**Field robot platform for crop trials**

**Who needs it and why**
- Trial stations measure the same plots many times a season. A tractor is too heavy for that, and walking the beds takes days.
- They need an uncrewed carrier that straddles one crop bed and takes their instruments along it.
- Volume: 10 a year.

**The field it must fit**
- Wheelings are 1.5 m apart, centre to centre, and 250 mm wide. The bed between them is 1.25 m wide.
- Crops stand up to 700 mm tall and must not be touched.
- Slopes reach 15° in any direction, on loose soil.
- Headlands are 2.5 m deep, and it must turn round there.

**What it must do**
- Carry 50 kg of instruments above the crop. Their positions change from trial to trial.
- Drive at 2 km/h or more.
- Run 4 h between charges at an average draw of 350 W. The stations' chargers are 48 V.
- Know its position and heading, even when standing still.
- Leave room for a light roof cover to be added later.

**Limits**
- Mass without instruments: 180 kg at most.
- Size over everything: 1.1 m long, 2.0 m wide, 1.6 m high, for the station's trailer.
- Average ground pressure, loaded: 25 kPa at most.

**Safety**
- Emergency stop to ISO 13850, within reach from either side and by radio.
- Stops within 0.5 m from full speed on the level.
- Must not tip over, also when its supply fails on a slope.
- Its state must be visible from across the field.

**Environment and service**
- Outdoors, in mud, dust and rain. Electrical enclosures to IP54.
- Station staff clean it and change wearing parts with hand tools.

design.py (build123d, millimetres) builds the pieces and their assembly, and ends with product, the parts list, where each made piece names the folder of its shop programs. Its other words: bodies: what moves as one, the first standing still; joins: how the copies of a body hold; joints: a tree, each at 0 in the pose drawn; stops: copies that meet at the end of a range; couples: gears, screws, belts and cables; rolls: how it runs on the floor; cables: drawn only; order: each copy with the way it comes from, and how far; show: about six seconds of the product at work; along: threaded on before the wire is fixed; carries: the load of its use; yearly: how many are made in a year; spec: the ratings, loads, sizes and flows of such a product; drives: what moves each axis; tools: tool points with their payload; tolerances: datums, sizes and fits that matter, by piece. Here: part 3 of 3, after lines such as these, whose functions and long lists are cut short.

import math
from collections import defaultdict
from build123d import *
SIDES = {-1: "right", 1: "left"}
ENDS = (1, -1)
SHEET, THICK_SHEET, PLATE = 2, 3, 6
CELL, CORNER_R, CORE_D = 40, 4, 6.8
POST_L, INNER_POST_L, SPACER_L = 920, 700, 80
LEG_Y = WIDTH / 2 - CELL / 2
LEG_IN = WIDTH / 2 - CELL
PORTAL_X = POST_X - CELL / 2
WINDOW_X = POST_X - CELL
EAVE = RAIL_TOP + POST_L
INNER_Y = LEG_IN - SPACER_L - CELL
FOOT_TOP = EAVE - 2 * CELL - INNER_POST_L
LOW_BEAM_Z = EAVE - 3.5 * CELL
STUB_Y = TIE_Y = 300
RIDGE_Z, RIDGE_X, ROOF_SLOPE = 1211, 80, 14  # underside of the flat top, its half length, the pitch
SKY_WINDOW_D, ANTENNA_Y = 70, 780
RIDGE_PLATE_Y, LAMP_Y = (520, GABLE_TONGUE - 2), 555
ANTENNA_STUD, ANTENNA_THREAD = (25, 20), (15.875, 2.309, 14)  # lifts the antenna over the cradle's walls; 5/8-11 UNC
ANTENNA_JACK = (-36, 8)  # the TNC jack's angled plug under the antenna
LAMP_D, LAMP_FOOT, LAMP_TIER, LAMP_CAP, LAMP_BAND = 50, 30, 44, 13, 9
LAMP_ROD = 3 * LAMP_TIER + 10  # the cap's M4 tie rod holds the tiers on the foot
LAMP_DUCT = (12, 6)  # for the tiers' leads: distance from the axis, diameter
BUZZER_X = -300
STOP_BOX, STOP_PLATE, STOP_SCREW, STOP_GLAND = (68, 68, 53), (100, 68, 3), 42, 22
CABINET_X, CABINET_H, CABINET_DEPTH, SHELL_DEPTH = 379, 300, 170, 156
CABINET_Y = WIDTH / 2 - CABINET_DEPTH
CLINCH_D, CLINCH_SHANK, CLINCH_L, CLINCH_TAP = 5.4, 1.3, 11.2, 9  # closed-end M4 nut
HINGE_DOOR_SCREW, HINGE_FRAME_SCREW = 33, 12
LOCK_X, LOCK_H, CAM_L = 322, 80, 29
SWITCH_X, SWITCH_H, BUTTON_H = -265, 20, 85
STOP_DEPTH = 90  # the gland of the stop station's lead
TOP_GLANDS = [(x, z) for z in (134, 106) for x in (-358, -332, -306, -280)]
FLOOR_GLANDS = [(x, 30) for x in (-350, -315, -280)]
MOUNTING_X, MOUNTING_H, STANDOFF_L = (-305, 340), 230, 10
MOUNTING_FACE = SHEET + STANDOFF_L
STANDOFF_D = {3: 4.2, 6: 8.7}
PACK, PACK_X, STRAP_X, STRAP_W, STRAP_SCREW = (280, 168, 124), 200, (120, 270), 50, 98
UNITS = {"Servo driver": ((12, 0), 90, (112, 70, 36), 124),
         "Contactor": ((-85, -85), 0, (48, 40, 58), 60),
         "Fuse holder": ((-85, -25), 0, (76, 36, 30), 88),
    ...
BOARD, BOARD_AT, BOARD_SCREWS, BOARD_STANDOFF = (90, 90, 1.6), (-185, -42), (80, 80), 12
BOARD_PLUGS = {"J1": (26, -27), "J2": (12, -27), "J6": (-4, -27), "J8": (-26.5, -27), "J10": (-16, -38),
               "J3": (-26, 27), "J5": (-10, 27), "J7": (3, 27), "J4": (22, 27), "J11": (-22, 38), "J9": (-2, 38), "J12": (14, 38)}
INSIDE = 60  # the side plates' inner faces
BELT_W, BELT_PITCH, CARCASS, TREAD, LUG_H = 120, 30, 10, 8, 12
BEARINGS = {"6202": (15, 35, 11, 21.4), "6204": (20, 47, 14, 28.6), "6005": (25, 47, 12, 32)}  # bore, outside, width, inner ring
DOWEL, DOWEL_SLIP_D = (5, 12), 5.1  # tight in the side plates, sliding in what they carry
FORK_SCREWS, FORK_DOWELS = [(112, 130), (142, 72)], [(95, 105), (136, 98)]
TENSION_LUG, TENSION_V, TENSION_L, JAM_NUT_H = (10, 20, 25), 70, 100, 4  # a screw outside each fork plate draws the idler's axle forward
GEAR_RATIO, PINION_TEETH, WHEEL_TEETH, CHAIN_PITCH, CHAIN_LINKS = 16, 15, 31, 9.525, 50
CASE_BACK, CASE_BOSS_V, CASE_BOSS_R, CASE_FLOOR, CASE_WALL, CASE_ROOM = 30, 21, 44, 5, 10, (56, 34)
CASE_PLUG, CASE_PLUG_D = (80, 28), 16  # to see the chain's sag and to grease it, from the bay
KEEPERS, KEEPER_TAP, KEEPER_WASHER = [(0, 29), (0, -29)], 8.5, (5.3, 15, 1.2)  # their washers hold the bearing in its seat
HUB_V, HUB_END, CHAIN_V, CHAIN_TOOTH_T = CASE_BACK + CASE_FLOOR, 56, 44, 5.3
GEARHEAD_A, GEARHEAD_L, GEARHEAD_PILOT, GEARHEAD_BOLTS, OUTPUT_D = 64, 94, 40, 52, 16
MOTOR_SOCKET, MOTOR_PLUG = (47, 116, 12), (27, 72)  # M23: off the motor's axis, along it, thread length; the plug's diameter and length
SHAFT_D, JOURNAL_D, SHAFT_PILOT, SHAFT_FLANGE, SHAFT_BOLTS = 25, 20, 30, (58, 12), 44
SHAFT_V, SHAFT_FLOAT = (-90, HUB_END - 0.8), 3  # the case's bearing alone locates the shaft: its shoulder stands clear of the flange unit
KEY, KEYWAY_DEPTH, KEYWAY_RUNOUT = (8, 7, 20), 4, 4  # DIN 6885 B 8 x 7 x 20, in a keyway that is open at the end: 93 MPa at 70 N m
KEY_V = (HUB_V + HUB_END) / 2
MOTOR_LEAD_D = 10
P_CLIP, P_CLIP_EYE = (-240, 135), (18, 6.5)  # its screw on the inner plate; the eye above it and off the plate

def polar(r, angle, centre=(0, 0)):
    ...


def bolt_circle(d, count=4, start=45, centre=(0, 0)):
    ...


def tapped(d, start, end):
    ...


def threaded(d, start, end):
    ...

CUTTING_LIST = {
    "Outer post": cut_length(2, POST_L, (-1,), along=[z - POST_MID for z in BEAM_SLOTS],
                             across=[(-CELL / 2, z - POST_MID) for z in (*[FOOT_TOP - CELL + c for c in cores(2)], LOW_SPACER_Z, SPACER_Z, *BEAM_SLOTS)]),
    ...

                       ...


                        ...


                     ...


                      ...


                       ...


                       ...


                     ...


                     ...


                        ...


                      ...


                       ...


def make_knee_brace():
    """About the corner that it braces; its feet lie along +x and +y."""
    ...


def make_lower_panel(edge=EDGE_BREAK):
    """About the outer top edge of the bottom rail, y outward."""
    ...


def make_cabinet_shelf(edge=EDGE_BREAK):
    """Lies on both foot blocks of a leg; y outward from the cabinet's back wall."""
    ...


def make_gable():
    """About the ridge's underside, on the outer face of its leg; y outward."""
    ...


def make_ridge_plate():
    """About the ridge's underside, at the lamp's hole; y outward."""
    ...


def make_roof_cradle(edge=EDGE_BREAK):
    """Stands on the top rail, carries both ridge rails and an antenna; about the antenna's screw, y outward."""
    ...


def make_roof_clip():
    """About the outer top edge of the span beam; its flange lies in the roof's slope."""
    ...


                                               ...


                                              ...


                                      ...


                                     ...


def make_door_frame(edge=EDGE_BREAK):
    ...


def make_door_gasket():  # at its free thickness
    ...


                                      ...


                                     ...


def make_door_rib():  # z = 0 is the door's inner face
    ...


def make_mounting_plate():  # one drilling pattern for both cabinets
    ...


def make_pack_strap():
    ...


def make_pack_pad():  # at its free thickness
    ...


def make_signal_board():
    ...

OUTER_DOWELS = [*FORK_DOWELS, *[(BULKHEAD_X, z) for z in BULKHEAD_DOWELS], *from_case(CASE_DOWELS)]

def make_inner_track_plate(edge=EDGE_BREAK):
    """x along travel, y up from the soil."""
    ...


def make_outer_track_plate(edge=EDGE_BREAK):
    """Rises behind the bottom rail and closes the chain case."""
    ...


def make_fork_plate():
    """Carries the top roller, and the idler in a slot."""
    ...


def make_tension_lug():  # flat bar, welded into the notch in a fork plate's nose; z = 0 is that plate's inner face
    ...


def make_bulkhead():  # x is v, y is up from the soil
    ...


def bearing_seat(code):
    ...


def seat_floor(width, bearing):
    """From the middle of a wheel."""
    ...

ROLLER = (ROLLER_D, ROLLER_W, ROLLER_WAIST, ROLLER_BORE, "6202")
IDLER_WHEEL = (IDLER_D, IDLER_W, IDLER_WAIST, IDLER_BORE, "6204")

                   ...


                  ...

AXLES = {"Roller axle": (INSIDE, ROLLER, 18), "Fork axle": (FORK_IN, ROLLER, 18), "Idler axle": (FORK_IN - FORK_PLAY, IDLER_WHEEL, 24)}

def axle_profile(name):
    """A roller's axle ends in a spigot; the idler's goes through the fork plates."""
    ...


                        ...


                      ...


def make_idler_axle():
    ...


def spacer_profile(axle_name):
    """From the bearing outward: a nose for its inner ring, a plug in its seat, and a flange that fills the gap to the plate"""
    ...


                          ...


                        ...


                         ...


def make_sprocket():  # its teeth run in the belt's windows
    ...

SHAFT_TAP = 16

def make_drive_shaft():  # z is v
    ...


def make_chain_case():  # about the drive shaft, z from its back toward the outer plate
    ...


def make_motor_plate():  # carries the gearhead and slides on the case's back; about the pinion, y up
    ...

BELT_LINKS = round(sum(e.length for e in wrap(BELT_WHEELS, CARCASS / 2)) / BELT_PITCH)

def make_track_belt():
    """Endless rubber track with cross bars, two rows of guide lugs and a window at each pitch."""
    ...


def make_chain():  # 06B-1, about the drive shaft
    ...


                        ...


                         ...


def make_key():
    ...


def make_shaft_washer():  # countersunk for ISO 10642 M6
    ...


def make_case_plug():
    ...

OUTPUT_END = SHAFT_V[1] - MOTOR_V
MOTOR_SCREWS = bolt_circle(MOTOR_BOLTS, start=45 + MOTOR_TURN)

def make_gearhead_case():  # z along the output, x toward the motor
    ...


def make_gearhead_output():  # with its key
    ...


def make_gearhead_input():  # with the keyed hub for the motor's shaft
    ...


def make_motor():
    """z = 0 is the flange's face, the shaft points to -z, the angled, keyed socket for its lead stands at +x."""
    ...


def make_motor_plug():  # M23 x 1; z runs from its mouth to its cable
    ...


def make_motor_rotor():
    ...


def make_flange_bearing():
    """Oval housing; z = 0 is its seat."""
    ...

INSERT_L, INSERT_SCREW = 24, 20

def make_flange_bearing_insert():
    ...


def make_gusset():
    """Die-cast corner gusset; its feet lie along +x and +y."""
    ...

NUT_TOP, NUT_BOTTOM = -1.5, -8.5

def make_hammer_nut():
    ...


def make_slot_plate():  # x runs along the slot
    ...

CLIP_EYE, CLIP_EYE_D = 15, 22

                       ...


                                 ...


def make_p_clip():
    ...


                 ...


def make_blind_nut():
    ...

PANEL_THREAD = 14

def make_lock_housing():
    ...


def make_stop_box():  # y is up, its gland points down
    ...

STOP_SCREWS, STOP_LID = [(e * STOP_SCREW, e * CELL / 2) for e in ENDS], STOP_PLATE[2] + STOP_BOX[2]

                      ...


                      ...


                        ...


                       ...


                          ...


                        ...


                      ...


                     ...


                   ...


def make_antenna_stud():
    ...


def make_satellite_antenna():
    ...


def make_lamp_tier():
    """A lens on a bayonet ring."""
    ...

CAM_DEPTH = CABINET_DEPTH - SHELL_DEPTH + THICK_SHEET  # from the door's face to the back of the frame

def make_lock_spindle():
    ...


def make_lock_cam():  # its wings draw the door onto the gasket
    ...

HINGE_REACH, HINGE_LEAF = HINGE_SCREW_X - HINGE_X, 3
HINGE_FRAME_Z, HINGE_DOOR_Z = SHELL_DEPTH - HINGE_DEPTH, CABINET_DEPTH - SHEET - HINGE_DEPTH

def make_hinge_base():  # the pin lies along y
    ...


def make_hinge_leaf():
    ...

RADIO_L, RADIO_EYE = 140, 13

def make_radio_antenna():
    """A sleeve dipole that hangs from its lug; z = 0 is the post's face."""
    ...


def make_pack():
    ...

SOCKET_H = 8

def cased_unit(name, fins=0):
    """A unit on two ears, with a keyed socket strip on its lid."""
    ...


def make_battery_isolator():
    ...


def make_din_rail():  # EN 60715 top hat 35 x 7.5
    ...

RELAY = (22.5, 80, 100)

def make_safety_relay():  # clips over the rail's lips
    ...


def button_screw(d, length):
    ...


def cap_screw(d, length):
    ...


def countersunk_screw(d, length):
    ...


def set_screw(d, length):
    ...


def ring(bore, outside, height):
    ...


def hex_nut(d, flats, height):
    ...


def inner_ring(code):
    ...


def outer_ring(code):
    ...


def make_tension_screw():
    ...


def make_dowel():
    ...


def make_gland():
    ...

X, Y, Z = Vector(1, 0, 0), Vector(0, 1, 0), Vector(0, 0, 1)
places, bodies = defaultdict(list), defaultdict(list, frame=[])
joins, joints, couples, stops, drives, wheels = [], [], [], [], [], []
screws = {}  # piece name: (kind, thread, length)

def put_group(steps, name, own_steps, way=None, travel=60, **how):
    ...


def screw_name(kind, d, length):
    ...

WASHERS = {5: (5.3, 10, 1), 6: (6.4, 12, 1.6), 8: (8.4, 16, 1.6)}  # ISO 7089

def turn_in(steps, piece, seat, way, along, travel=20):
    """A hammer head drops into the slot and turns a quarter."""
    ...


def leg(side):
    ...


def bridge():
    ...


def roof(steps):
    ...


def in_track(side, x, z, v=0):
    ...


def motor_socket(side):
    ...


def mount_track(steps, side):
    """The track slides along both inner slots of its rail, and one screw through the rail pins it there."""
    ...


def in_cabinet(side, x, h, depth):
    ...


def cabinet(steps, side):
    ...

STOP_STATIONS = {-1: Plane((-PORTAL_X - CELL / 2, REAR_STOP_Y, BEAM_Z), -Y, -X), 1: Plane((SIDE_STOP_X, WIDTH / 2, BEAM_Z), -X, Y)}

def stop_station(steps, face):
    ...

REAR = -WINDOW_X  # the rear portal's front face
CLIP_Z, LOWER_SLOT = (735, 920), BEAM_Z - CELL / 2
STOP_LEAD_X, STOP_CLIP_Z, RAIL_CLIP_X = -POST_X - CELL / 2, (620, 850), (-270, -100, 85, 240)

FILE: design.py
CABLE_CLIPS = [*[(post, (REAR, -y, z), X, Z) for post, y in (("Outer post-2", LEG_Y), ("Inner post-3", INNER_Y + CELL / 2)) for z in CLIP_Z],
               *[("Low beam-2", (REAR, y, LOW_BEAM_Z), X, Y) for y in (-540, -160, 130, 480)],
               *[("Span beam-2", (REAR, y, LOWER_SLOT), X, Y) for y in (-440, 95, 690)],
               *[("Inner post-4", (REAR, INNER_Y - CELL / 2, z), X, Z) for z in (680, 850)],
               ("Inner post-3", (REAR, CELL / 2 - INNER_Y, 650), X, Z),
               *[("Top rail-2", (x, LEG_IN, LOWER_SLOT), -Y, X) for x in RAIL_CLIP_X],
               *[(f"Outer post-{3 + side}", (STOP_LEAD_X, side * LEG_IN, z), Y * -side, Z) for side in SIDES for z in STOP_CLIP_Z],
               ("Inner post-1", (WINDOW_X, -INNER_Y - CELL / 2, 940), -X, Z)]
RADIO_AT = Vector(PORTAL_X, -INNER_Y - CELL, 845)
FOOT_CLIP = Vector(REAR, -666, FOOT_TOP - 1.5 * CELL)

order = []
put_group(order, "bridge", bridge())
for side in SIDES:
    put_group(order, f"{SIDES[side]} leg", leg(side), -Z, POST_L + 40)
roof(order)
for side in SIDES:
    mount_track(order, side)
    cabinet(order, side)
    stop_station(order, STOP_STATIONS[side])
for carrier, seat, way, along in CABLE_CLIPS:
    joins.append([turn_in(order, "Cable clip", Vector(seat), way, along, 150), carrier, "clamp"])
joins.append([turn_in(order, "Crosswise cable clip", FOOT_CLIP, X, Y, 150), "Foot block-3", "clamp"])

# ---------------------------------------------------------------- electrics
# 48 V, 30 A a pack, in 6 mm2: pack - isolator - fuse block - contactor - servo driver, and back over the block's minus bar, in each cabinet.
#   The pack link (2 x 2.5 mm2) joins both blocks, with a 15 A fuse and the isolator's second pole at each end, so that one isolator leaves its cabinet dead.
#   The charge socket (10 A, 2 x 1.5 mm2) has the left block's other 15 A fuse.
#   Each motor (11 A, 21 A peak), its encoder and its 24 V brake hang on that cabinet's driver by one hybrid lead (3 x 1.5 mm2 and five signal pairs),
#   which unplugs at the motor so that the belt can come off.
# 24 V, 4 A: the right block's other 15 A fuse - key switch - converter - signal board J1 (3 A fuse). The board feeds the computer (J2), the stack light (J3),
#   the buzzer (J5) and the control cable (J8), and through that the safety relay and the tilt sensor; the computer's outputs come in at J4, the start button at J7.
#   No two of its twelve plugs share series and pin count: J1 is JST VH (10 A); J5, J7, J9 and J10 are PH (2 A); the others XH (3 A).
# 5 V, 0.5 A: the computer's USB ports feed the satellite receiver (one coax to each antenna) and the radio receiver (coax to its antenna).
# Stop: both stop buttons (the right one at J6), the radio receiver's stop contacts (J10) and the charge socket's contacts lie in series on the safety relay's
#   two channels; no software is in them. The relay's instant contacts drop RUN, at which both drivers brake on a ramp of 0.7 m/s2 (1 s from full speed).
#   1.5 s later one delayed contact drops COIL, for both contactors, and the other STO, for both drivers' safe torque off and the spring brakes
#   (the right ones through J11, J9 and J12). The contactors' mirror contacts lie in series with the reset button. The drivers take the same ramp if CAN falls silent.
# Slopes: with the payload hung high, the robot lifts its rear at about 1 m/s2 of braking going down 15 degrees. Should the supply fail, the brakes fall in at once;
#   so the computer reads the tilt sensor over CAN, and allows full speed to 3 degrees, 0.6 m/s to 5, 0.4 m/s to 10 and 0.25 m/s to 15.
#   The control cable (eight pairs of 0.25 mm2, each in its own earthed screen) carries the stop circuit, 24 V and CAN across the bridge.
cables = []
RED, BLACK, GREY = "red rubber", "black rubber", "grey rubber"


def run(d, *passes, finish=BLACK, ends_on="frame"):
    """A cable through points, or (point, direction) pairs."""
    points = [Vector(p[0] if len(p) == 2 else p) for p in (tuple(p) for p in passes)]
    through = []
    for k, (point, given) in enumerate(zip(points, map(tuple, passes))):
        before, after = points[max(k - 1, 0)], points[min(k + 1, len(points) - 1)]
        way = Vector(given[1]) if len(given) == 2 else sum((v.normalized() for v in (point - before, after - point) if v.length), Vector())
        through.append([ends_on if k == len(points) - 1 else "frame", list(point), list(way.normalized())])
    cables.append({"d": d, "finish": finish, "through": through})


def terminal(side, name, along=0):
    """A place on a unit's socket strip, or a plug of the signal board."""
    if name in BOARD_PLUGS:
        return in_cabinet(side, *[a + b for a, b in zip(BOARD_AT, BOARD_PLUGS[name])], MOUNTING_FACE + BOARD_STANDOFF - PLATE + BOARD[2] + 7)
    centre, turn, size, _ = UNITS[name]
    return in_cabinet(side, *polar(along, turn, centre), MOUNTING_FACE + size[2] + SOCKET_H)


def jumper(side, d, a, b, depth, finish=GREY):
    """An arch from one socket to another that rises to that depth."""
    out, crown = Y * side, (a + b) / 2
    run(d, (a, out), ((crown.X, side * (CABINET_Y + depth), crown.Z), (b.X - a.X, 0, b.Z - a.Z)), (b, -out), finish=finish)


def from_gland(side, k, socket, *inside):
    """From a socket out through a gland; inside lists (x, height, depth) places on the way."""
    x, depth = (TOP_GLANDS if side < 0 else FLOOR_GLANDS)[k]
    way, wall = Z * -side, in_cabinet(side, x, -side * CABINET_H / 2, depth)
    return [(socket, Y * side), *[in_cabinet(side, *p) for p in inside], (wall - way * 12, way), (wall + way * 28, way)]


def reverse(passes):
    return [(p[0], -p[1]) if len(tuple(p)) == 2 else p for p in passes[::-1]]


def motor_lead(side):
    """Past the belt's edge, through the P clip, and in over the inner plate to the motor's plug."""
    eye, plug = in_track(side, P_CLIP[0], P_CLIP[1] + P_CLIP_EYE[0], -INSIDE - PLATE - P_CLIP_EYE[1]), motor_socket(side) - X * MOTOR_PLUG[1]
    return [in_track(side, -330, 200, -80), (eye - X * 12, X), (eye + X * 12, X), (plug - X * 20, X), (plug, X)]


def stop_lead(side):
    """From the rear wall's gland up the rear outer post."""
    wall = in_cabinet(side, -CABINET_X, 0, STOP_DEPTH)
    return [(wall + X * 12, -X), (wall - X * 28, -X), ((STOP_LEAD_X, wall.Y + side * 4, wall.Z + 36), Z), *[((STOP_LEAD_X, side * (LEG_IN - CLIP_EYE), z), Z) for z in STOP_CLIP_Z]]


def stop_gland(side):
    return STOP_STATIONS[side].from_local_coords((0, -STOP_BOX[1] / 2 - STOP_GLAND, STOP_PLATE[2] + STOP_BOX[2] / 2)), Z


EYE_X, R, L = REAR + CLIP_EYE, -1, 1
for side in SIDES:
    out, plug = Y * side, lambda h: (in_cabinet(side, PACK_X - PACK[0] / 2 - 6, h, MOUNTING_FACE + 90), -X)
    run(6, plug(10), in_cabinet(side, 26, 46, 104), (terminal(side, "Battery isolator", 26), -out), finish=RED)
    run(6, plug(-10), in_cabinet(side, -14, -18, 96), (terminal(side, "Fuse holder", 29), -out))
    jumper(side, 6, terminal(side, "Battery isolator", 16), terminal(side, "Fuse holder", 13), 138, RED)
    jumper(side, 5, terminal(side, "Battery isolator", -16), terminal(side, "Fuse holder", 3), 112, RED)
    jumper(side, 6, terminal(side, "Fuse holder", 21), terminal(side, "Servo driver", 28), 122, BLACK)
    jumper(side, 6, terminal(side, "Fuse holder", -26), terminal(side, "Contactor", -14), 108, RED)
    jumper(side, 6, terminal(side, "Contactor", 14), terminal(side, "Servo driver", -44), 116, RED)
behind_door = lambda side, h, length: (in_cabinet(side, SWITCH_X, h, CABINET_DEPTH - PANEL_THREAD - length), Y * side)
relay = lambda h: in_cabinet(L, UNITS["Computer"][0][0], UNITS["Computer"][0][1] + h, MOUNTING_FACE + 4 + RELAY[2])

door_loop = lambda side, depth: [in_cabinet(side, x, h, depth) for x, h in ((-175, -30), (-265, -92), (-312, -52), (-284, 2))]  # slack for the door's swing
for source, depth in ((terminal(R, "Fuse holder", -6), 96), (terminal(R, "Converter", -16), 102)):
    run(4, (source, -Y), *door_loop(R, depth), behind_door(R, SWITCH_H, 26), finish=RED, ends_on="right door")
run(3, (terminal(R, "J7"), -Y), in_cabinet(R, -205, -34, 80), in_cabinet(R, -280, -72, 112), in_cabinet(R, -312, 10, 112), in_cabinet(R, -284, 74, 108), behind_door(R, BUTTON_H, 16), finish=GREY, ends_on="right door")
jumper(R, 4, terminal(R, "Fuse holder", -14), terminal(R, "Converter", -4), 84, BLACK)
jumper(R, 3, terminal(R, "J9"), terminal(R, "Contactor", -6), 112)
jumper(R, 3, terminal(R, "J8"), terminal(R, "Servo driver", 36), 132)  # the control cable's CAN pair
jumper(R, 4, terminal(R, "J8"), terminal(R, "J11"), 70)  # its second plug
jumper(R, 3, terminal(R, "J12"), terminal(R, "Servo driver", -18), 118)
jumper(R, 3, terminal(R, "J10"), terminal(R, "Radio receiver", 18), 92)
run(6, (terminal(R, "J6"), -Y), in_cabinet(R, -220, -45, 76), in_cabinet(R, -300, -8, 88), *stop_lead(R), (-444, -770, 935), (-448, -704, 958), stop_gland(R))
jumper(R, 4, terminal(R, "Converter", 14), terminal(R, "J1"), 76, RED)
jumper(R, 4, terminal(R, "J2"), terminal(R, "Computer", 10), 112)
jumper(R, 4, terminal(R, "J4"), terminal(R, "Computer", 26), 92)
jumper(R, 4, terminal(R, "Computer", 42), terminal(R, "Servo driver", 44), 104)
jumper(R, 4, terminal(R, "Computer", -26), terminal(R, "Satellite receiver", 18), 104)
jumper(R, 4, terminal(R, "Computer", -42), terminal(R, "Radio receiver", 4), 96)
jumper(R, 3, terminal(R, "Contactor"), terminal(R, "Servo driver", -26), 104)
run(3, (relay(30), Y), in_cabinet(L, -226, 76, 138), in_cabinet(L, -255, -6, 118), in_cabinet(L, -305, 22, 114), in_cabinet(L, -286, 74, 112), behind_door(L, BUTTON_H, 16), finish=GREY, ends_on="left door")
rail_eye = lambda x: ((x, LEG_IN - CLIP_EYE, LOWER_SLOT - 5), X)
run(6, (relay(-30), Y), in_cabinet(L, -244, 8, 144), in_cabinet(L, -290, -10, 100), *stop_lead(L), (-430, 795, 975), (-370, 797, 1012), *map(rail_eye, RAIL_CLIP_X[:2]),
    (-58, 795, 1010), ((-8, 795, 969), X), (42, 795, 1010), *map(rail_eye, RAIL_CLIP_X[2:]), (296, 797, 1010), ((315, 838, 972), Y), stop_gland(L))
run(6, (terminal(L, "Fuse holder", -6), Y), *door_loop(L, 98), behind_door(L, SWITCH_H, 26), finish=RED, ends_on="left door")
run(3, (relay(20), Y), in_cabinet(L, -222, 40, 140), *door_loop(L, 106)[1:], behind_door(L, SWITCH_H, 26), finish=GREY, ends_on="left door")
jumper(L, 4, terminal(L, "Tilt sensor"), terminal(L, "Servo driver", 36), 92)
jumper(L, 3, relay(-10), terminal(L, "Contactor"), 146)
jumper(L, 4, relay(10), terminal(L, "Servo driver", 44), 146)

# Stack light, right satellite antenna, buzzer
run(6, *from_gland(R, 0, terminal(R, "J3"), (-250, 20, 80), (-340, 85, 122)), ((EYE_X, -LEG_Y + 3, CLIP_Z[0]), Z), (EYE_X + 6, -LEG_Y - 6, 830), ((EYE_X, -LEG_Y + 3, CLIP_Z[1]), Z),
    (-338, -785, 1020), (-270, -745, 1078), (-110, -580, 1085), (-30, -520, 1105), (0, -540, 1160), ((0, -LAMP_Y, RIDGE_Z + SHEET - PANEL_THREAD), Z))
for k in range(3):  # each tier's pair of leads from the terminals in the foot
    x, y = polar(LAMP_DUCT[1] / 2 - 1, 120 * k, (LAMP_DUCT[0], -LAMP_Y))
    run(2, *[((x, y, RIDGE_Z + SHEET + LAMP_FOOT + z), Z) for z in (-6, (k + 0.5) * LAMP_TIER)], finish=GREY)
ANTENNA_PLUG = lambda side: [((x, side * ANTENNA_Y, EAVE + SHEET + ANTENNA_STUD[1] + ANTENNA_JACK[1]), X) for x in (-120, ANTENNA_JACK[0] - 6)]
run(5, *from_gland(R, 1, terminal(R, "Satellite receiver", -4), (-296, -30, 100), (-324, 70, 130)), (-350, -812, 760), (-352, -812, 880), (-330, -790, 1010), (-250, -782, 1110), *ANTENNA_PLUG(R))
run(5, *from_gland(R, 2, terminal(R, "J5"), (-215, 25, 100), (-300, 108, 124)), (-342, -804, 760), (-344, -802, 880), (-316, -785, 1020), (BUZZER_X, -782, 1110), ((BUZZER_X, 14 - LEG_Y, EAVE + 24), -Y))
# Left satellite antenna, along the rear span beam and under the gussets of the ties
run(5, *from_gland(R, 3, terminal(R, "Satellite receiver", -18), (-250, -50, 118), (-240, 60, 124)), (-334, -796, 760), (-340, -792, 880), (-345, -770, 1010), (-358, -640, LOWER_SLOT),
    ((EYE_X, -440, LOWER_SLOT), Y), ((-360, -TIE_Y, 1018), Y), (-362, -100, 1030), ((EYE_X, 95, LOWER_SLOT), Y), ((-360, TIE_Y, 1018), Y), (-362, 520, 1040), ((EYE_X, 690, LOWER_SLOT), Y),
    (-340, 775, LOWER_SLOT), ((RAIL_CLIP_X[0], LEG_IN - CLIP_EYE, LOWER_SLOT + 3), X), (-205, 790, 1088), *ANTENNA_PLUG(L))

# Motors
run(MOTOR_LEAD_D, *from_gland(R, 4, terminal(R, "Servo driver", 12), (-40, 70, 126), (-180, 122, 132), (-318, 78, 106)), ((-361, -728, 714), Y),
    ((EYE_X, CELL / 2 - INNER_Y, 650), -Z), (FOOT_CLIP + X * CLIP_EYE, -Z), *motor_lead(R))
run(MOTOR_LEAD_D, *from_gland(L, 0, terminal(L, "Servo driver", 12), (-40, -10, 132), (-180, -60, 110), (-320, -85, 45)), in_track(L, -348, 254, -56), *motor_lead(L))
# Pack link and control cable, along the rear low beam and down the left rear inner post
for d, k, shift, start, goal, inside in ((10, 1, -5, terminal(R, "Battery isolator", -26), terminal(L, "Battery isolator", -26), [(-60, 50, 128), (-160, -50, 100), (-285, -92, 40)]),
                                         (10, 2, 5, terminal(R, "J8"), relay(-20), [(-212, 14, 154), (-232, -50, 108)])):
    x, gland = EYE_X + shift, in_cabinet(L, FLOOR_GLANDS[k][0], -CABINET_H / 2 - 28, FLOOR_GLANDS[k][1])
    drop = Vector(x, 666, gland.Z)
    drip_loop = ((drop + gland) / 2 - Z * (gland - drop).length / 2, gland - drop)
    run(d, *from_gland(R, 4 + k, start, (-160, 20 + 14 * k, 132 - 14 * k), (-316 + 28 * k, 62, 108)), (-364 + 10 * k, -782, 780), (-366 + 10 * k, -778, 900), (-366 + 10 * k, -756, 1005), (-364 + 10 * k, -680, 1032),
        *[((x, y, LOW_BEAM_Z), Y) for y in (-540, -160)], ((x, -15, LOW_BEAM_Z - 14), Y), *[((x, y, LOW_BEAM_Z), Y) for y in (130, 480, 590)],
        *[((x, INNER_Y - CELL / 2, z), -Z) for z in (880, 680)], (drop, -Z), drip_loop, *reverse(from_gland(L, k, goal, *inside)))
# Radio antenna
run(5, *from_gland(R, 7, terminal(R, "Radio receiver", -10), (-290, 30, 84), (-284, 95, 104)), (-326, -752, 745), (-306, -722, 840), (-215, -712, 935), (-60, -710, 968), (250, -710, 985),
    ((WINDOW_X - CLIP_EYE, -INNER_Y - CELL / 2, 940), -Z), (366, -738, 878), ((PORTAL_X - 6, RADIO_AT.Y - RADIO_EYE, RADIO_AT.Z - 20), (1, 0, -1)))


def copies(piece, shape):
    return [place * shape for place in places[piece]]


def screw_copies(kind, d, length):
    return copies(screw_name(kind, d, length), {"Button": button_screw, "Cap": cap_screw, "Countersunk": countersunk_screw, "Set": set_screw}[kind](d, length))


if __name__ == "__main__":
    assembly = Compound(children=[
        *copies("Outer post", make_outer_post()),  # Outer post
        *copies("Bottom rail", make_bottom_rail()),  # Bottom rail
        *copies("Top rail", make_top_rail()),  # Top rail
        *copies("Span beam", make_span_beam()),  # Span beam
        *copies("Inner post", make_inner_post()),  # Inner post
        *copies("Foot block", make_foot_block()),  # Foot block
        *copies("Low beam", make_low_beam()),  # Low beam
        *copies("Roof tie", make_roof_tie()),  # Roof tie
        *copies("Post spacer", make_post_spacer()),  # Post spacer
        *copies("Beam stub", make_beam_stub()),  # Beam stub
        *copies("Ridge rail", make_ridge_rail()),  # Ridge rail
        *copies("Knee brace", make_knee_brace()),  # Knee brace
        *copies("Gable", make_gable()),  # Gable
        *copies("Ridge plate", make_ridge_plate()),  # Ridge plate
        *copies("Roof cradle", make_roof_cradle()),  # Roof cradle
        *copies("Cabinet shelf", make_cabinet_shelf()),  # Cabinet shelf
        *copies("Mounting plate", make_mounting_plate()),  # Mounting plate
        *copies("Pack strap", make_pack_strap()),  # Pack strap
        *copies("Door rib", make_door_rib()),  # Door rib
        *copies("Lower panel", make_lower_panel()),  # Lower panel
        *copies("Right cabinet shell", make_right_cabinet_shell()),  # Right cabinet shell
        *copies("Left cabinet shell", make_left_cabinet_shell()),  # Left cabinet shell
        *copies("Front wall", make_front_wall()),  # Front wall
        *copies("Rear wall", make_rear_wall()),  # Rear wall
        *copies("Door frame", make_door_frame()),  # Door frame
        *copies("Right door", make_right_door()),  # Right door
        *copies("Left door", make_left_door()),  # Left door
        *copies("Roof clip", make_roof_clip()),  # Roof clip
        *copies("Door gasket", make_door_gasket()),  # Door gasket
        *copies("Pack pad", make_pack_pad()),  # Pack pad
        *copies("Signal board", make_signal_board()),  # Signal board
        *copies("Inner track plate", make_inner_track_plate()),  # Inner track plate
        *copies("Outer track plate", make_outer_track_plate()),  # Outer track plate
        *copies("Fork plate", make_fork_plate()),  # Fork plate
        *copies("Roller axle", make_roller_axle()),  # Roller axle
        *copies("Fork axle", make_fork_axle()),  # Fork axle
        *copies("Idler axle", make_idler_axle()),  # Idler axle
        *copies("Tension lug", make_tension_lug()),  # Tension lug
        *copies("Motor plate", make_motor_plate()),  # Motor plate
        *copies("Roller spacer", make_roller_spacer()),  # Roller spacer
        *copies("Fork spacer", make_fork_spacer()),  # Fork spacer
        *copies("Idler spacer", make_idler_spacer()),  # Idler spacer
        *copies("Chain case", make_chain_case()),  # Chain case
        *copies("Bulkhead", make_bulkhead()),  # Bulkhead
        *copies("Roller", make_roller()),  # Roller
        *copies("Idler", make_idler()),  # Idler
        *copies("Drive shaft", make_drive_shaft()),  # Drive shaft
        *copies("Sprocket", make_sprocket()),  # Sprocket
        *copies("Track belt", make_track_belt()),  # Track belt
        *copies("Chain", make_chain()),  # Chain
        *copies("Chain wheel", make_chain_wheel()),  # Chain wheel
        *copies("Chain pinion", make_chain_pinion()),  # Chain pinion
        *copies("Key", make_key()),  # Key
        *copies("Keeper washer", ring(*KEEPER_WASHER)),  # Keeper washer
        *copies("Lock nut M5", hex_nut(5, 8, 6.2)),  # Lock nut M5
        *copies("Lock nut M8", hex_nut(8, 13, 9.2)),  # Lock nut M8
        *copies("Shaft washer", make_shaft_washer()),  # Shaft washer
        *copies("Case plug", make_case_plug()),  # Case plug
        *copies("Dowel", make_dowel()),  # Dowel
        *copies("Tension screw", make_tension_screw()),  # Tension screw
        *copies("Jam nut", hex_nut(8, 13, JAM_NUT_H)),  # Jam nut
        *copies("Washer M5", ring(*WASHERS[5])),  # Washer M5
        *copies("Washer M6", ring(*WASHERS[6])),  # Washer M6
        *copies("Washer M8", ring(*WASHERS[8])),  # Washer M8
        *copies("Motor", make_motor()),  # Motor
        *copies("Motor rotor", make_motor_rotor()),  # Motor rotor
        *copies("Motor plug", make_motor_plug()),  # Motor plug
        *copies("Gearhead case", make_gearhead_case()),  # Gearhead case
        *copies("Gearhead output", make_gearhead_output()),  # Gearhead output
        *copies("Gearhead input", make_gearhead_input()),  # Gearhead input
        *copies("Flange bearing", make_flange_bearing()),  # Flange bearing
        *copies("Flange bearing insert", make_flange_bearing_insert()),  # Flange bearing insert
        *copies("Bearing 6202 inner", inner_ring("6202")),  # Bearing 6202 inner
        *copies("Bearing 6202 outer", outer_ring("6202")),  # Bearing 6202 outer
        *copies("Bearing 6204 inner", inner_ring("6204")),  # Bearing 6204 inner
        *copies("Bearing 6204 outer", outer_ring("6204")),  # Bearing 6204 outer
        *copies("Bearing 6005 inner", inner_ring("6005")),  # Bearing 6005 inner
        *copies("Bearing 6005 outer", outer_ring("6005")),  # Bearing 6005 outer
        *copies("Gusset", make_gusset()),  # Gusset
        *copies("Hammer nut", make_hammer_nut()),  # Hammer nut
        *copies("Slot plate", make_slot_plate()),  # Slot plate
        *copies("Cable clip", make_cable_clip()),  # Cable clip
        *copies("Crosswise cable clip", make_crosswise_cable_clip()),  # Crosswise cable clip
        *copies("P clip", make_p_clip()),  # P clip
        *copies("Vent", make_vent()),  # Vent
        *copies("Sealing washer", ring(6, 12, 1)),  # Sealing washer
        *copies("Blind nut", make_blind_nut()),  # Blind nut
        *copies("Cable gland", make_gland()),  # Cable gland
        *copies("Gland nut", make_gland_nut()),  # Gland nut
        *copies("Panel nut", make_panel_nut()),  # Panel nut
        *copies("Wall standoff", ring(6, STANDOFF_D[6], STANDOFF_L)),  # Wall standoff
        *copies("Board standoff", ring(3, STANDOFF_D[3], BOARD_STANDOFF)),  # Board standoff
        *copies("Hinge base", make_hinge_base()),  # Hinge base
        *copies("Hinge leaf", make_hinge_leaf()),  # Hinge leaf
        *copies("Lock housing", make_lock_housing()),  # Lock housing
        *copies("Lock spindle", make_lock_spindle()),  # Lock spindle
        *copies("Lock cam", make_lock_cam()),  # Lock cam
        *copies("Key switch", make_key_switch()),  # Key switch
        *copies("Push button", make_push_button()),  # Push button
        *copies("Charge socket", make_charge_socket()),  # Charge socket
        *copies("Stop box", make_stop_box()),  # Stop box
        *copies("Stop button", make_stop_button()),  # Stop button
        *copies("Lamp foot", make_lamp_foot()),  # Lamp foot
        *copies("Green lamp", make_lamp_tier()),  # Green lamp
        *copies("Amber lamp", make_lamp_tier()),  # Amber lamp
        *copies("Red lamp", make_lamp_tier()),  # Red lamp
        *copies("Lamp cap", make_lamp_cap()),  # Lamp cap
        *copies("Buzzer", make_buzzer()),  # Buzzer
        *copies("Antenna stud", make_antenna_stud()),  # Antenna stud
        *copies("Satellite antenna", make_satellite_antenna()),  # Satellite antenna
        *copies("Radio antenna", make_radio_antenna()),  # Radio antenna
        *copies("Battery pack", make_pack()),  # Battery pack
        *copies("Servo driver", cased_unit("Servo driver", fins=2)),  # Servo driver
        *copies("Contactor", cased_unit("Contactor")),  # Contactor
        *copies("Fuse holder", cased_unit("Fuse holder")),  # Fuse holder
        *copies("Converter", cased_unit("Converter", fins=2)),  # Converter
        *copies("Computer", cased_unit("Computer", fins=2)),  # Computer
        *copies("Satellite receiver", cased_unit("Satellite receiver")),  # Satellite receiver
        *copies("Radio receiver", cased_unit("Radio receiver")),  # Radio receiver
        *copies("Battery isolator", make_battery_isolator()),  # Battery isolator
        *copies("Tilt sensor", cased_unit("Tilt sensor")),  # Tilt sensor
        *copies("DIN rail", make_din_rail()),  # DIN rail
        *copies("Safety relay", make_safety_relay()),  # Safety relay
        *screw_copies("Button", 3, 6),  # Button screw M3x6 with nylon patch
        *screw_copies("Button", 4, 6),  # Button screw M4x6 with nylon patch
        *screw_copies("Button", 4, 8),  # Button screw M4x8 with nylon patch
        *screw_copies("Button", 4, 12),  # Button screw M4x12 with nylon patch
        *screw_copies("Button", 5, 8),  # Button screw M5x8 with nylon patch
        *screw_copies("Button", 5, 10),  # Button screw M5x10 with nylon patch
        *screw_copies("Button", 5, 16),  # Button screw M5x16 with nylon patch
        *screw_copies("Button", 6, 12),  # Button screw M6x12 with nylon patch
        *screw_copies("Button", 8, 12),  # Button screw M8x12 with nylon patch
        *screw_copies("Button", 8, 16),  # Button screw M8x16 with nylon patch
        *screw_copies("Button", 8, 20),  # Button screw M8x20 with nylon patch
        *screw_copies("Button", 8, 25),  # Button screw M8x25 with nylon patch
        *screw_copies("Cap", 5, 16),  # Cap screw M5x16 with nylon patch
        *screw_copies("Cap", 5, 35),  # Cap screw M5x35 with nylon patch
        *screw_copies("Cap", 8, 20),  # Cap screw M8x20 with nylon patch
        *screw_copies("Cap", 8, 45),  # Cap screw M8x45 with nylon patch
        *screw_copies("Countersunk", 6, 16),  # Countersunk screw M6x16 with nylon patch
        *screw_copies("Set", 5, 5),  # Set screw M5x5 with nylon patch
    ])

BRUSHED, ZINC = "#9ca1a1 anodised aluminium", "zinc steel"


def made(material, finish, *names):
    return {name: {"folder": name.lower().replace(" ", "_"), "material": material, "finish": finish} for name in names}


def bought(name, material, finish, grams, *threads):
    return {"bought": name, "material": material, "finish": finish, "grams": grams, **({"threads": list(threads)} if threads else {})}


def z_tap(d, top, depth, where=((0, 0),)):
    return [tapped(d, (x, y, top), (x, y, top - depth)) for x, y in where]


def x_tap(d, top, depth, where=((0, 0),)):
    return [tapped(d, (top, y, z), (top - depth, y, z)) for y, z in where]


M23, UNC = {"d": 23, "pitch": 1}, {"d": ANTENNA_THREAD[0], "pitch": ANTENNA_THREAD[1]}
NECK = threaded(22, (0, 0, 0), (0, 0, -PANEL_THREAD))
MOTOR = "brushless servo motor, 60 frame, 48 V 400 W 3000 rpm 1.27 N m, IP65, with Hall sensors, encoder and 2 N m spring brake"
GEARHEAD = f"right-angle planetary gearbox {GEAR_RATIO}:1, 60 frame, 40 N m (64 peak), shaft 16 for 1.5 kN radial"
FLANGE_UNIT = "two-bolt flange bearing unit UFL004, bore 20, sealed"
TIER = "LED lamp module 24 V 1 W for a 50 mm stack light, "
LOCK, HINGE = "quarter-turn cabinet lock, M22 housing with flats and gasket, IP65", "concealed torque hinge for cabinets, 82 mm, 1.2 N m"
STOP_STATION = "emergency stop station 24 V 3 A, 40 mm mushroom with two break contacts, with foot plate and gland, IP65"
pieces = {
    **made("aluminium 6063-T6", "aluminium", *CUTTING_LIST),
    **made("aluminium 5052-H32", "aluminium", "Knee brace", "Ridge plate", "Roof cradle", "Cabinet shelf", "Mounting plate", "Pack strap", "Door rib"),
    **made("aluminium 5052-H32", BRUSHED, "Lower panel", "Right cabinet shell", "Left cabinet shell", "Front wall", "Rear wall", "Door frame", "Right door", "Left door"),
    **made("ASA", "#d5d8d8 plastic", "Gable"),
    **made("stainless steel 304", "stainless steel", "Roof clip"),
    **made("foam", "black rubber", "Door gasket", "Pack pad"),
    **made("FR4", "green plastic", "Signal board"),
    **made("mild steel S235", ZINC, "Inner track plate", "Outer track plate", "Fork plate", "Tension lug", "Motor plate"),
    **made("stainless steel 303", "stainless steel", "Roller axle", "Fork axle", "Idler axle"),
    **made("acetal (POM)", "black plastic", "Roller spacer", "Fork spacer", "Idler spacer"),
    **made("aluminium 6061-T6", "#26282a anodised aluminium", "Roller", "Idler", "Chain case", "Bulkhead"),
    **made("steel C45", ZINC, "Drive shaft"),
    **made("wear steel 450 HB", "black paint", "Sprocket"),
    "Track belt": bought(f"endless rubber track belt {BELT_W} x {BELT_PITCH} x {BELT_LINKS}, steel cords and links", "rubber", "black rubber", 4200),
    "Chain": bought(f"roller chain ISO 606 06B-1, {CHAIN_LINKS} links, with joining link", "steel", "blackened steel", 195),
    "Chain wheel": bought(f"chain sprocket 06B-1, {WHEEL_TEETH} teeth, ordered with double hub, bore {SHAFT_D} H7 and keyway", "steel", "blackened steel", 375),
    "Chain pinion": bought(f"chain sprocket 06B-1, {PINION_TEETH} teeth, ordered with double hub, bore {OUTPUT_D} H7 and keyway", "steel", "blackened steel", 165),
    "Key": bought("parallel key DIN 6885 B 8 x 7 x 20", "steel", "steel", 9),
    "Keeper washer": bought("large washer ISO 7093 M5", "steel", ZINC, 1.5),
    **{f"Lock nut M{d}": {"bought": f"ISO7040 M{d}", "finish": "stainless steel"} for d in (5, 8)},
    **{f"Washer M{d}": {"bought": f"ISO7089 M{d}", "finish": "stainless steel"} for d in WASHERS},
    "Shaft washer": bought("countersunk shaft end washer for M6, 30 x 3", "steel", ZINC, 14),
    "Case plug": bought("screw plug M16 x 1.5 with hexagon socket and seal", "steel", ZINC, 18, threaded(CASE_PLUG_D, (0, 0, 0), (0, 0, -CASE_FLOOR - 1))),
    "Dowel": {"bought": f"ISO2338 {DOWEL[0]}x{DOWEL[1]}", "finish": "stainless steel"},
    "Tension screw": {"bought": f"ISO4017 M8x{TENSION_L}", "finish": "stainless steel"},
    "Jam nut": {"bought": "ISO4035 M8", "finish": "stainless steel"},
    "Motor": bought(MOTOR, "aluminium", "aluminium", 1500, {**threaded(22, *[(MOTOR_SOCKET[0], 0, MOTOR_SOCKET[1] - z) for z in (0, MOTOR_SOCKET[2])]), **M23}),
    "Motor plug": bought("moulded hybrid motor plug M23 with coupling nut, 30 A, IP67", "TPU", "black plastic", 110, {**tapped(22, (0, 0, 0), (0, 0, MOTOR_SOCKET[2])), **M23}),
    "Motor rotor": bought(MOTOR, "steel", "steel", 400),
    "Gearhead case": bought(GEARHEAD, "steel", "black paint", 1600, *z_tap(5, GEARHEAD_A / 2, 14, bolt_circle(GEARHEAD_BOLTS)), *x_tap(5, GEARHEAD_L, 12, MOTOR_SCREWS)),
    "Gearhead output": bought(GEARHEAD, "steel", "steel", 110, *z_tap(6, OUTPUT_END, SHAFT_TAP)),
    "Gearhead input": bought(GEARHEAD, "steel", "steel", 200),
    "Flange bearing": bought(FLANGE_UNIT, "zinc", ZINC, 130),
    "Flange bearing insert": bought(FLANGE_UNIT, "steel", "steel", 60, *x_tap(5, 15, 5, [(0, INSERT_SCREW)])),
    **{f"Bearing {code} {part}": {"bought": f"BEARING {code}"} for code in BEARINGS for part in ("inner", "outer")},  # all 2RS, clearance C3
    "Gusset": bought("die-cast corner gusset 40 x 40 for slot 8", "aluminium", "aluminium", 35),
    "Hammer nut": bought("hammer nut M6 for slot 8", "steel", ZINC, 4, *z_tap(6, NUT_TOP, NUT_TOP - NUT_BOTTOM)),
    "Slot plate": bought("fastening plate for an M8 button screw in slot 8, 34 x 19 x 2.5", "steel", ZINC, 12),
    "Cable clip": bought("quarter-turn cable clip for slot 8, with tie", "PA6", "black plastic", 4),
    "Crosswise cable clip": bought("quarter-turn cable clip for slot 8, tie across the slot", "PA6", "black plastic", 4),
    "P clip": bought("rubber-lined P clip for 10 mm cable, M5", "stainless steel", "black rubber", 6),
    "Vent": bought("membrane vent plug M16 x 1.5 with O-ring, IP68", "PA6", "black plastic", 4, threaded(16, (0, 0, 0), (0, 0, -8))),
    "Sealing washer": bought("bonded sealing washer M6, EPDM on stainless", "stainless steel", "stainless steel", 0.6),
    "Blind nut": bought("closed-end self-clinching nut M4", "stainless steel", "stainless steel", 1.3, *z_tap(4, CLINCH_SHANK, CLINCH_TAP)),
    "Cable gland": {"bought": "GLAND M16", "finish": "black plastic"},
    "Gland nut": bought("gland lock nut M16 x 1.5", "PA6", "black plastic", 2, tapped(16, (0, 0, 0), (0, 0, 5))),
    "Panel nut": bought("panel nut M22 x 1.5", "stainless steel", "stainless steel", 6, *z_tap(22, 4, 4)),
    "Wall standoff": {"bought": f"STANDOFF M6x{STANDOFF_L}"},
    "Board standoff": {"bought": f"STANDOFF M3x{BOARD_STANDOFF}"},
    "Hinge base": bought(HINGE, "stainless steel", "stainless steel", 45),
    "Hinge leaf": bought(HINGE, "stainless steel", "stainless steel", 45, *z_tap(4, HINGE_DOOR_Z, HINGE_LEAF, [(HINGE_REACH, e * HINGE_DOOR_SCREW) for e in ENDS])),
    "Lock housing": bought(LOCK, "stainless steel", "chrome", 40, NECK),
    "Lock spindle": bought(LOCK, "stainless steel", "chrome", 18, *z_tap(5, 7.3 - CAM_DEPTH, 10)),
    "Lock cam": bought(f"cam {CAM_L} mm for a quarter-turn lock", "steel", ZINC, 13),
    "Key switch": bought("key switch 60 V 5 A, 22 mm, with 54 mm guard ring, IP65", "stainless steel", "chrome", 120, NECK),
    "Push button": bought("push button 24 V 1 A, 22 mm, IP65", "stainless steel", "chrome", 30, NECK),
    "Charge socket": bought("charging socket 60 V 10 A with cap and two break contacts, IP65", "stainless steel", "chrome", 110, NECK),
    "Stop box": bought(STOP_STATION, "PC", "yellow plastic", 170, *z_tap(22, STOP_LID, PANEL_THREAD)),
    "Stop button": bought(STOP_STATION, "PA6", "red plastic", 40, NECK),
    "Lamp foot": bought("base of a 50 mm stack light, with 24 V terminal block, M22 neck, IP65", "PC", "black plastic", 60, NECK, *z_tap(4, LAMP_FOOT, 12)),
    "Green lamp": bought(TIER + "green", "PC", "#12b583 plastic", 45),
    "Amber lamp": bought(TIER + "amber", "PC", "#f5a018 plastic", 45),
    "Red lamp": bought(TIER + "red", "PC", "#d5142e plastic", 45),
    "Lamp cap": bought("cap of a 50 mm stack light, with M4 tie rod", "PC", "black plastic", 25, threaded(4, (0, 0, 10 - LAMP_ROD), (0, 0, -LAMP_ROD))),
    "Buzzer": bought("warning buzzer 24 V 0.5 W, IP65, M6 stud", "PA6", "black plastic", 30, threaded(6, (0, 0, 0), (0, 0, -10))),
    "Antenna stud": bought("antenna adapter, M8 socket to 5/8-11 UNC stud", "aluminium", "aluminium", 32, *z_tap(8, 14, 14),
                           {**threaded(16, *[(0, 0, ANTENNA_STUD[1] + z) for z in (0, ANTENNA_THREAD[2])]), **UNC}),
    "Satellite antenna": bought("GNSS survey antenna, 130 mm, 5 V, 5/8-11 UNC socket, TNC jack", "ASA", "white plastic", 350,
                                {**tapped(16, (0, 0, 0), (0, 0, ANTENNA_THREAD[2] + 2)), **UNC}),
    "Radio antenna": bought("2.4 GHz sleeve dipole antenna with mounting lug", "ASA", "black plastic", 90),
    "Battery pack": bought("LiFePO4 battery pack 48 V 20 Ah, 96 cells 26650, with BMS and thermistor", "ABS", "#24466e plastic", 9300),
    "Servo driver": bought("brushless servo driver 48 V, 15 A, 30 A peak, CAN, encoder input, brake output, quick stop and safe torque off", "aluminium", "black paint", 380),
    "Contactor": bought("DC contactor 48 V 50 A with precharge and mirror contact, 24 V coil with diode", "PA6", "dark grey plastic", 190),
    "Fuse holder": bought("fuse block 58 V with minus bar, 30 A main fuse and two 15 A branch fuses", "PA6", "black plastic", 110),
    "Converter": bought("DC/DC converter 48 V to 24 V, 4 A, fused input", "aluminium", "aluminium", 150),
    "Computer": bought("fanless computer 24 V 15 W with CAN, USB and digital outputs", "aluminium", "dark grey paint", 480),
    "Satellite receiver": bought("two-antenna RTK GNSS receiver, USB 5 V 1.5 W", "aluminium", "#2f62a8 paint", 90),
    "Radio receiver": bought("2.4 GHz safety remote control receiver with two stop contacts, USB 5 V 1 W", "ABS", "black plastic", 70),
    "Battery isolator": bought("two-pole battery isolator switch 60 V 63 A, lockable", "PA6", "red plastic", 130),
    "Tilt sensor": bought("two-axis tilt sensor with gyro, CAN, 24 V 0.5 W", "aluminium", "black paint", 90),
    "DIN rail": bought("DIN rail EN 60715 35 x 7.5, 142 long", "steel", ZINC, 45),
    "Safety relay": bought("two-channel safety relay 24 V 2 W, two instant and two delayed contacts, DIN rail", "PA6", "yellow plastic", 170),
    **{name: {"bought": f"{ {'Button': 'ISO7380', 'Cap': 'ISO4762', 'Countersunk': 'ISO10642', 'Set': 'ISO4026'}[kind]} M{d}x{length}", "finish": "stainless steel"} for name, (kind, d, length) in screws.items()},
}


def sized(point, size, **more):
    return {"at": list(point), "size": size, **more}


def placed(point, place=0.05):
    return {"at": list(point), "place": place}


def wheel_fits(d, width, waist, bore, code):
    seat, floor = bearing_seat(code)[0] / 2, seat_floor(width, code)
    return [f for e in ENDS for f in (sized((seat, 0, e * (floor + 5)), [-0.009, 0.009], ra=1.6), placed((seat - 2, 0, e * floor)))]


def axle_fits(name):
    (collar, shoulder), (r, _), *_ = axle_profile(name)
    fits = [f for e in ENDS for f in (sized((r, 0, e * (shoulder + 5)), [-0.01, 0.01], ra=1.6), placed((collar - 0.5, 0, e * shoulder)))]
    return fits + [placed((r - 1, 0, e * AXLES[name][0])) for e in ENDS if name != "Idler axle"]


def spacer_fits(name):
    (_, tip), (nose, _), *_, (_, back) = spacer_profile(name)
    return [placed((nose - 1, 0, z)) for z in (tip, back)]


FITS = {"Roller": wheel_fits(*ROLLER), "Idler": wheel_fits(*IDLER_WHEEL), **{name: axle_fits(name) for name in AXLES},
        **{name.replace("axle", "spacer"): spacer_fits(name) for name in AXLES},
        "Chain case": [sized((bearing_seat("6005")[0] / 2, 0, CASE_FLOOR - 5), [-0.009, 0.009], ra=1.6)],
        "Drive shaft": [sized((-SHAFT_D / 2, 0, HUB_V - 5), [0, 0.015], ra=0.8),  # up to k6
                        sized((JOURNAL_D / 2, 0, SHAFT_V[0] + 10), "h7", ra=1.6), sized((SHAFT_PILOT / 2, 0, 0), "h9"),
                        *[placed((SHAFT_D / 2 - 2, e * KEY[0] / 2, KEY_V), 0.018) for e in ENDS]],
        "Outer track plate": [sized((*p, 0), "H7") for p in OUTER_DOWELS],
        "Inner track plate": [sized((*p, 0), "H7") for p in FORK_DOWELS]}

product = {
    "name": "Tracked agricultural field robot platform",
    "yearly": 10,
    "pieces": pieces,
    "bodies": dict(bodies),
    "joins": joins,
    "joints": joints,
    "stops": stops,
    "couples": couples,
    "drives": drives,
    "rolls": {"along": [1, 0, 0], "wheels": wheels, "driven_by": "right idler"},
    "tools": [{"on": f"Roof tie-{k}", "at": [0, side * TIE_Y, EAVE - CELL], "payload_kg": 25} for k, side in enumerate(SIDES, 1)],
    "carries": [{"on": ["Roof tie-1", "Roof tie-2"], "newtons": 500}],
    "tolerances": {name: {"general": "ISO 2768-mK", "features": features} for name, features in FITS.items()},
    "cables": cables,
    "order": order,
    "show": [{"light": True, "seconds": 0.5},
             {"move": {"right sprocket": 900, "left sprocket": 900}, "seconds": 3},
             {"move": {"right sprocket": 0, "left sprocket": 0}, "seconds": 3}],
    "spec": {"grams": 155000, "size": [970, 1800, RIDGE_Z + SHEET + LAMP_FOOT + 3 * LAMP_TIER + LAMP_CAP], "volts": 48, "watts": 350, "run_hours": 4, "ip": 54, "use": "vehicle, outdoor",
             "loads": [{"joint": f"{s} sprocket", "newton_metres": 70} for s in SIDES.values()]},
}
